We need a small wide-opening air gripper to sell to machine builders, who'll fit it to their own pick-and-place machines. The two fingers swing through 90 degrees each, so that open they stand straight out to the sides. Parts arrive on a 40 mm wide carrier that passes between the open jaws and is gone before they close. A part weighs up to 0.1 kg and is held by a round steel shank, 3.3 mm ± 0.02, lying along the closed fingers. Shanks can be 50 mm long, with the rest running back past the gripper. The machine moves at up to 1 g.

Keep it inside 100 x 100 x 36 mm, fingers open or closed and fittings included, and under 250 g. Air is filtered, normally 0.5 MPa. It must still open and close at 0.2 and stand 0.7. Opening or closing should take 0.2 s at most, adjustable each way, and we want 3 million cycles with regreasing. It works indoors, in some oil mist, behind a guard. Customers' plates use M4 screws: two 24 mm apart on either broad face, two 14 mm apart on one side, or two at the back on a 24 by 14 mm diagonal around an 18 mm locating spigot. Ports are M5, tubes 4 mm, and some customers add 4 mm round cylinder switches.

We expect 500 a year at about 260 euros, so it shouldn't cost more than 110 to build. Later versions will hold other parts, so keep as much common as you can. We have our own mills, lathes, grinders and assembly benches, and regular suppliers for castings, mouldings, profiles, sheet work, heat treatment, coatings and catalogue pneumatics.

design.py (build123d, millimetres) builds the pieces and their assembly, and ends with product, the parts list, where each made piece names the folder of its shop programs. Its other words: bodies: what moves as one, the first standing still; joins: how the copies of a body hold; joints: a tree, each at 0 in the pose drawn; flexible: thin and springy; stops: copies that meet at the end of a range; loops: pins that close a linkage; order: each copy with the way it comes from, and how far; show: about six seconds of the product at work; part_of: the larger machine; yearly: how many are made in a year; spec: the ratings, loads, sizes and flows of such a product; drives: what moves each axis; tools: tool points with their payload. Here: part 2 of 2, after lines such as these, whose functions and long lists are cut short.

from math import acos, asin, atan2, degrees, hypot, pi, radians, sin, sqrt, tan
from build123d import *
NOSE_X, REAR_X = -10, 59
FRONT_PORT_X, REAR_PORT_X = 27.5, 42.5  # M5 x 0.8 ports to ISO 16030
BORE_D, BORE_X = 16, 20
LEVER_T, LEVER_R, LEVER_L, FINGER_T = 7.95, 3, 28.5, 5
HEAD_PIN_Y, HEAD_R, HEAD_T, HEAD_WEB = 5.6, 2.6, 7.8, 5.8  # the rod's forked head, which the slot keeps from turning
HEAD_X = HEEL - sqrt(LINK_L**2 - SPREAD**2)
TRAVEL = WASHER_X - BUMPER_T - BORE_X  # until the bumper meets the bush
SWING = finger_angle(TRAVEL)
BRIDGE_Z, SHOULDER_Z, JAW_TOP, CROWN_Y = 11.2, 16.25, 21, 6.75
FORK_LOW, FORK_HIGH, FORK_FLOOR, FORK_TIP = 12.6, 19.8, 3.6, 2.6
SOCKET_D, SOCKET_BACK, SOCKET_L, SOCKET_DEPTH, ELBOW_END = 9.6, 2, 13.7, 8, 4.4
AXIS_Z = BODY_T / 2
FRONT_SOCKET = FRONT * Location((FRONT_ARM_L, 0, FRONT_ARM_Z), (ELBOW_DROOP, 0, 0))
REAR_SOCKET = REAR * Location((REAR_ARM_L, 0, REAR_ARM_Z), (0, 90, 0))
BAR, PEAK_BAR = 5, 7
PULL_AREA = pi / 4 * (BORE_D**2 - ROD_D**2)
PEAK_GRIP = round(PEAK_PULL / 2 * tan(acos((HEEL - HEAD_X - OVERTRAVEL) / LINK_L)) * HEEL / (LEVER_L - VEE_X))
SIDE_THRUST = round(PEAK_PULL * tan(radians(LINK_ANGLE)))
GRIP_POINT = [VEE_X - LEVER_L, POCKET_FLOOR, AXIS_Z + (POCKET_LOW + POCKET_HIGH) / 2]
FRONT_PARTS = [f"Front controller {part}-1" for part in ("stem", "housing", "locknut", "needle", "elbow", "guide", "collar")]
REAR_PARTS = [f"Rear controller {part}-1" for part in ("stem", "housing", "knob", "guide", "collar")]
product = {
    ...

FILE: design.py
    # Seal grease (lithium soap, NLGI 1, fit for NBR) goes on the bore, the rod, the bush, the wear ring and every O-ring, and fills their grooves.
    # Bearing grease (lithium soap with MoS2, NLGI 2) goes into the links' eyes, the forks and the pivot bores, and on the cheeks; it is renewed through the open slot.
    "order": [
        {"put": ["Body-1"]},
        # The greased rod seal is folded into its groove on the bench, and inspected, before the bush is pressed in
        {"group": "rod guide", "steps": [
            {"put": ["Rod bush-1"]},
            {"put": ["Rod seal-1"], "from": [1, 0, 0], "travel": 6},
            {"put": ["Bush seal-1"], "from": [-1, 0, 0], "travel": 8}]},
        {"put": ["@rod guide"], "from": [1, 0, 0], "travel": 52},
        # Later, a jaw is changed with the fingers open
        {"group": "near finger", "steps": [
            {"put": ["Lever-1"]},
            {"put": ["Tongue jaw-1"], "from": [0, 1, 0], "travel": 10},
            {"put": ["Jaw screw-1", "Jaw screw-2"], "from": [0, 1, 0], "travel": 20}]},
        {"group": "far finger", "steps": [
            {"put": ["Lever-2"]},
            {"put": ["Fork jaw-1"], "from": [0, -1, 0], "travel": 10},
            {"put": ["Jaw screw-3", "Jaw screw-4"], "from": [0, -1, 0], "travel": 20}]},
        # Each link is greased and laid in its fork, and its pin is pressed in until it stands proud of neither face; the linkage is then carried by its closed jaws
        {"group": "linkage", "steps": [
            {"put": ["Rod-1"]},
            {"put": ["Link-1"], "from": [0, -1, 0], "travel": 10},
            {"put": ["Link-2"], "from": [0, 1, 0], "travel": 10},
            {"put": ["Link pin-1", "Link pin-2"], "from": [0, 0, 1], "travel": 12},
            {"put": ["@near finger"], "from": [0, -1, 0], "travel": 20},
            {"put": ["Link pin-3"], "from": [0, 0, 1], "travel": 12},
            {"put": ["@far finger"], "from": [0, 1, 0], "travel": 20},
            {"put": ["Link pin-4"], "from": [0, 0, 1], "travel": 12}]},
        {"put": ["@linkage"], "from": [-1, 0, 0], "travel": 55},
        {"put": ["Pivot pin-1", "Pivot pin-2"], "from": [0, 0, 1], "travel": 25},
        {"put": ["Set screw-1", "Set screw-2"], "from": [0, -1, 0], "travel": 8},
        {"put": ["Set screw-3", "Set screw-4"], "from": [0, 1, 0], "travel": 8},
        {"put": ["Bumper-1"], "from": [1, 0, 0], "travel": 30},
        {"put": ["Magnet washer-1"], "from": [1, 0, 0], "travel": 30},
        {"group": "piston", "steps": [
            {"put": ["Piston-1"]},
            {"put": ["Wear ring-1"], "from": [-1, 0, 0], "travel": 8},
            {"put": ["Piston seal-1"], "from": [1, 0, 0], "travel": 10},
            {"put": ["Spigot seal-1"], "from": [-1, 0, 0], "travel": 5},
            {"put": ["Ring magnet-1"], "from": [-1, 0, 0], "travel": 8}]},
        {"put": ["@piston"], "from": [1, 0, 0], "travel": 30},
        # The cheeks hold the rod's head while this screw is tightened or undone
        {"put": ["Piston screw-1"], "from": [1, 0, 0], "travel": 30},
        {"group": "cap", "steps": [
            {"put": ["Rear cap-1"]},
            {"put": ["Cap seal-1"], "from": [-1, 0, 0], "travel": 8}]},
        {"put": ["@cap"], "from": [1, 0, 0], "travel": 16},
        {"put": ["Retaining ring-1"], "from": [1, 0, 0], "travel": 8},
        {"put": ["Port gasket-1", "Port gasket-3"], "from": [0, 1, 0], "travel": 5},
        {"put": ["Extension fitting-1"], "from": [0, 1, 0], "travel": 8},
        {"put": REAR_PARTS, "from": [0, 1, 0], "travel": 20},
        {"put": ["Port gasket-2"], "from": [0, 1, 0], "travel": 5},
        {"put": FRONT_PARTS, "from": [0, 1, 0], "travel": 20},
    ],
    "show": [
        {"move": {"piston": TRAVEL}, "seconds": 1.6},
        {"move": {"piston": 0}, "seconds": 1.6},
        {"move": {"piston": TRAVEL}, "seconds": 1.2},
        {"move": {"piston": 0}, "seconds": 1.6},
    ],
    "part_of": "pick-and-place machine",
    "spec": {
        "grams": 215,  # an estimate for this size with its jaws and controllers
        "size": [REAR_X + LEVER_L, None, AXIS_Z + JAW_TOP],
        "work": [{"drive": "piston", "by": "fluid", "out": f"{side} finger", "travel": SWING, "newtons": 200, "rated": round(PULL_AREA * BAR / 10)} for side in ("near", "far")],
        "mates": [["Body-1", "M4"], ["Body-1", "M5"]],
        "loads": [
            {"in": "Body-1", "bar": PEAK_BAR},
            {"on": "Rod-1", "newtons": SIDE_THRUST, "way": [0, -1, 0], "at": [HEAD_X, HEAD_PIN_Y, AXIS_Z]},
            {"on": "Tongue jaw-1", "newtons": PEAK_GRIP, "way": [0, -1, 0], "at": GRIP_POINT},
            {"on": "Fork jaw-1", "newtons": PEAK_GRIP, "way": [0, 1, 0], "at": [GRIP_POINT[0], FORK_FLOOR, GRIP_POINT[2]]}],
        "flows": [
            {"of": "air", "bar": BAR, "in": list((FRONT_SOCKET * Pos(0, 0, SOCKET_L)).position), "out": [BORE_X + 3, BORE_D / 3, AXIS_Z], "bore": 0.8},
            {"of": "air", "bar": BAR, "in": list(REAR_SOCKET.position), "out": [REAR_PORT_X + 2, BORE_D / 2 - 1.5, AXIS_Z], "bore": 0.8}],
    },
}
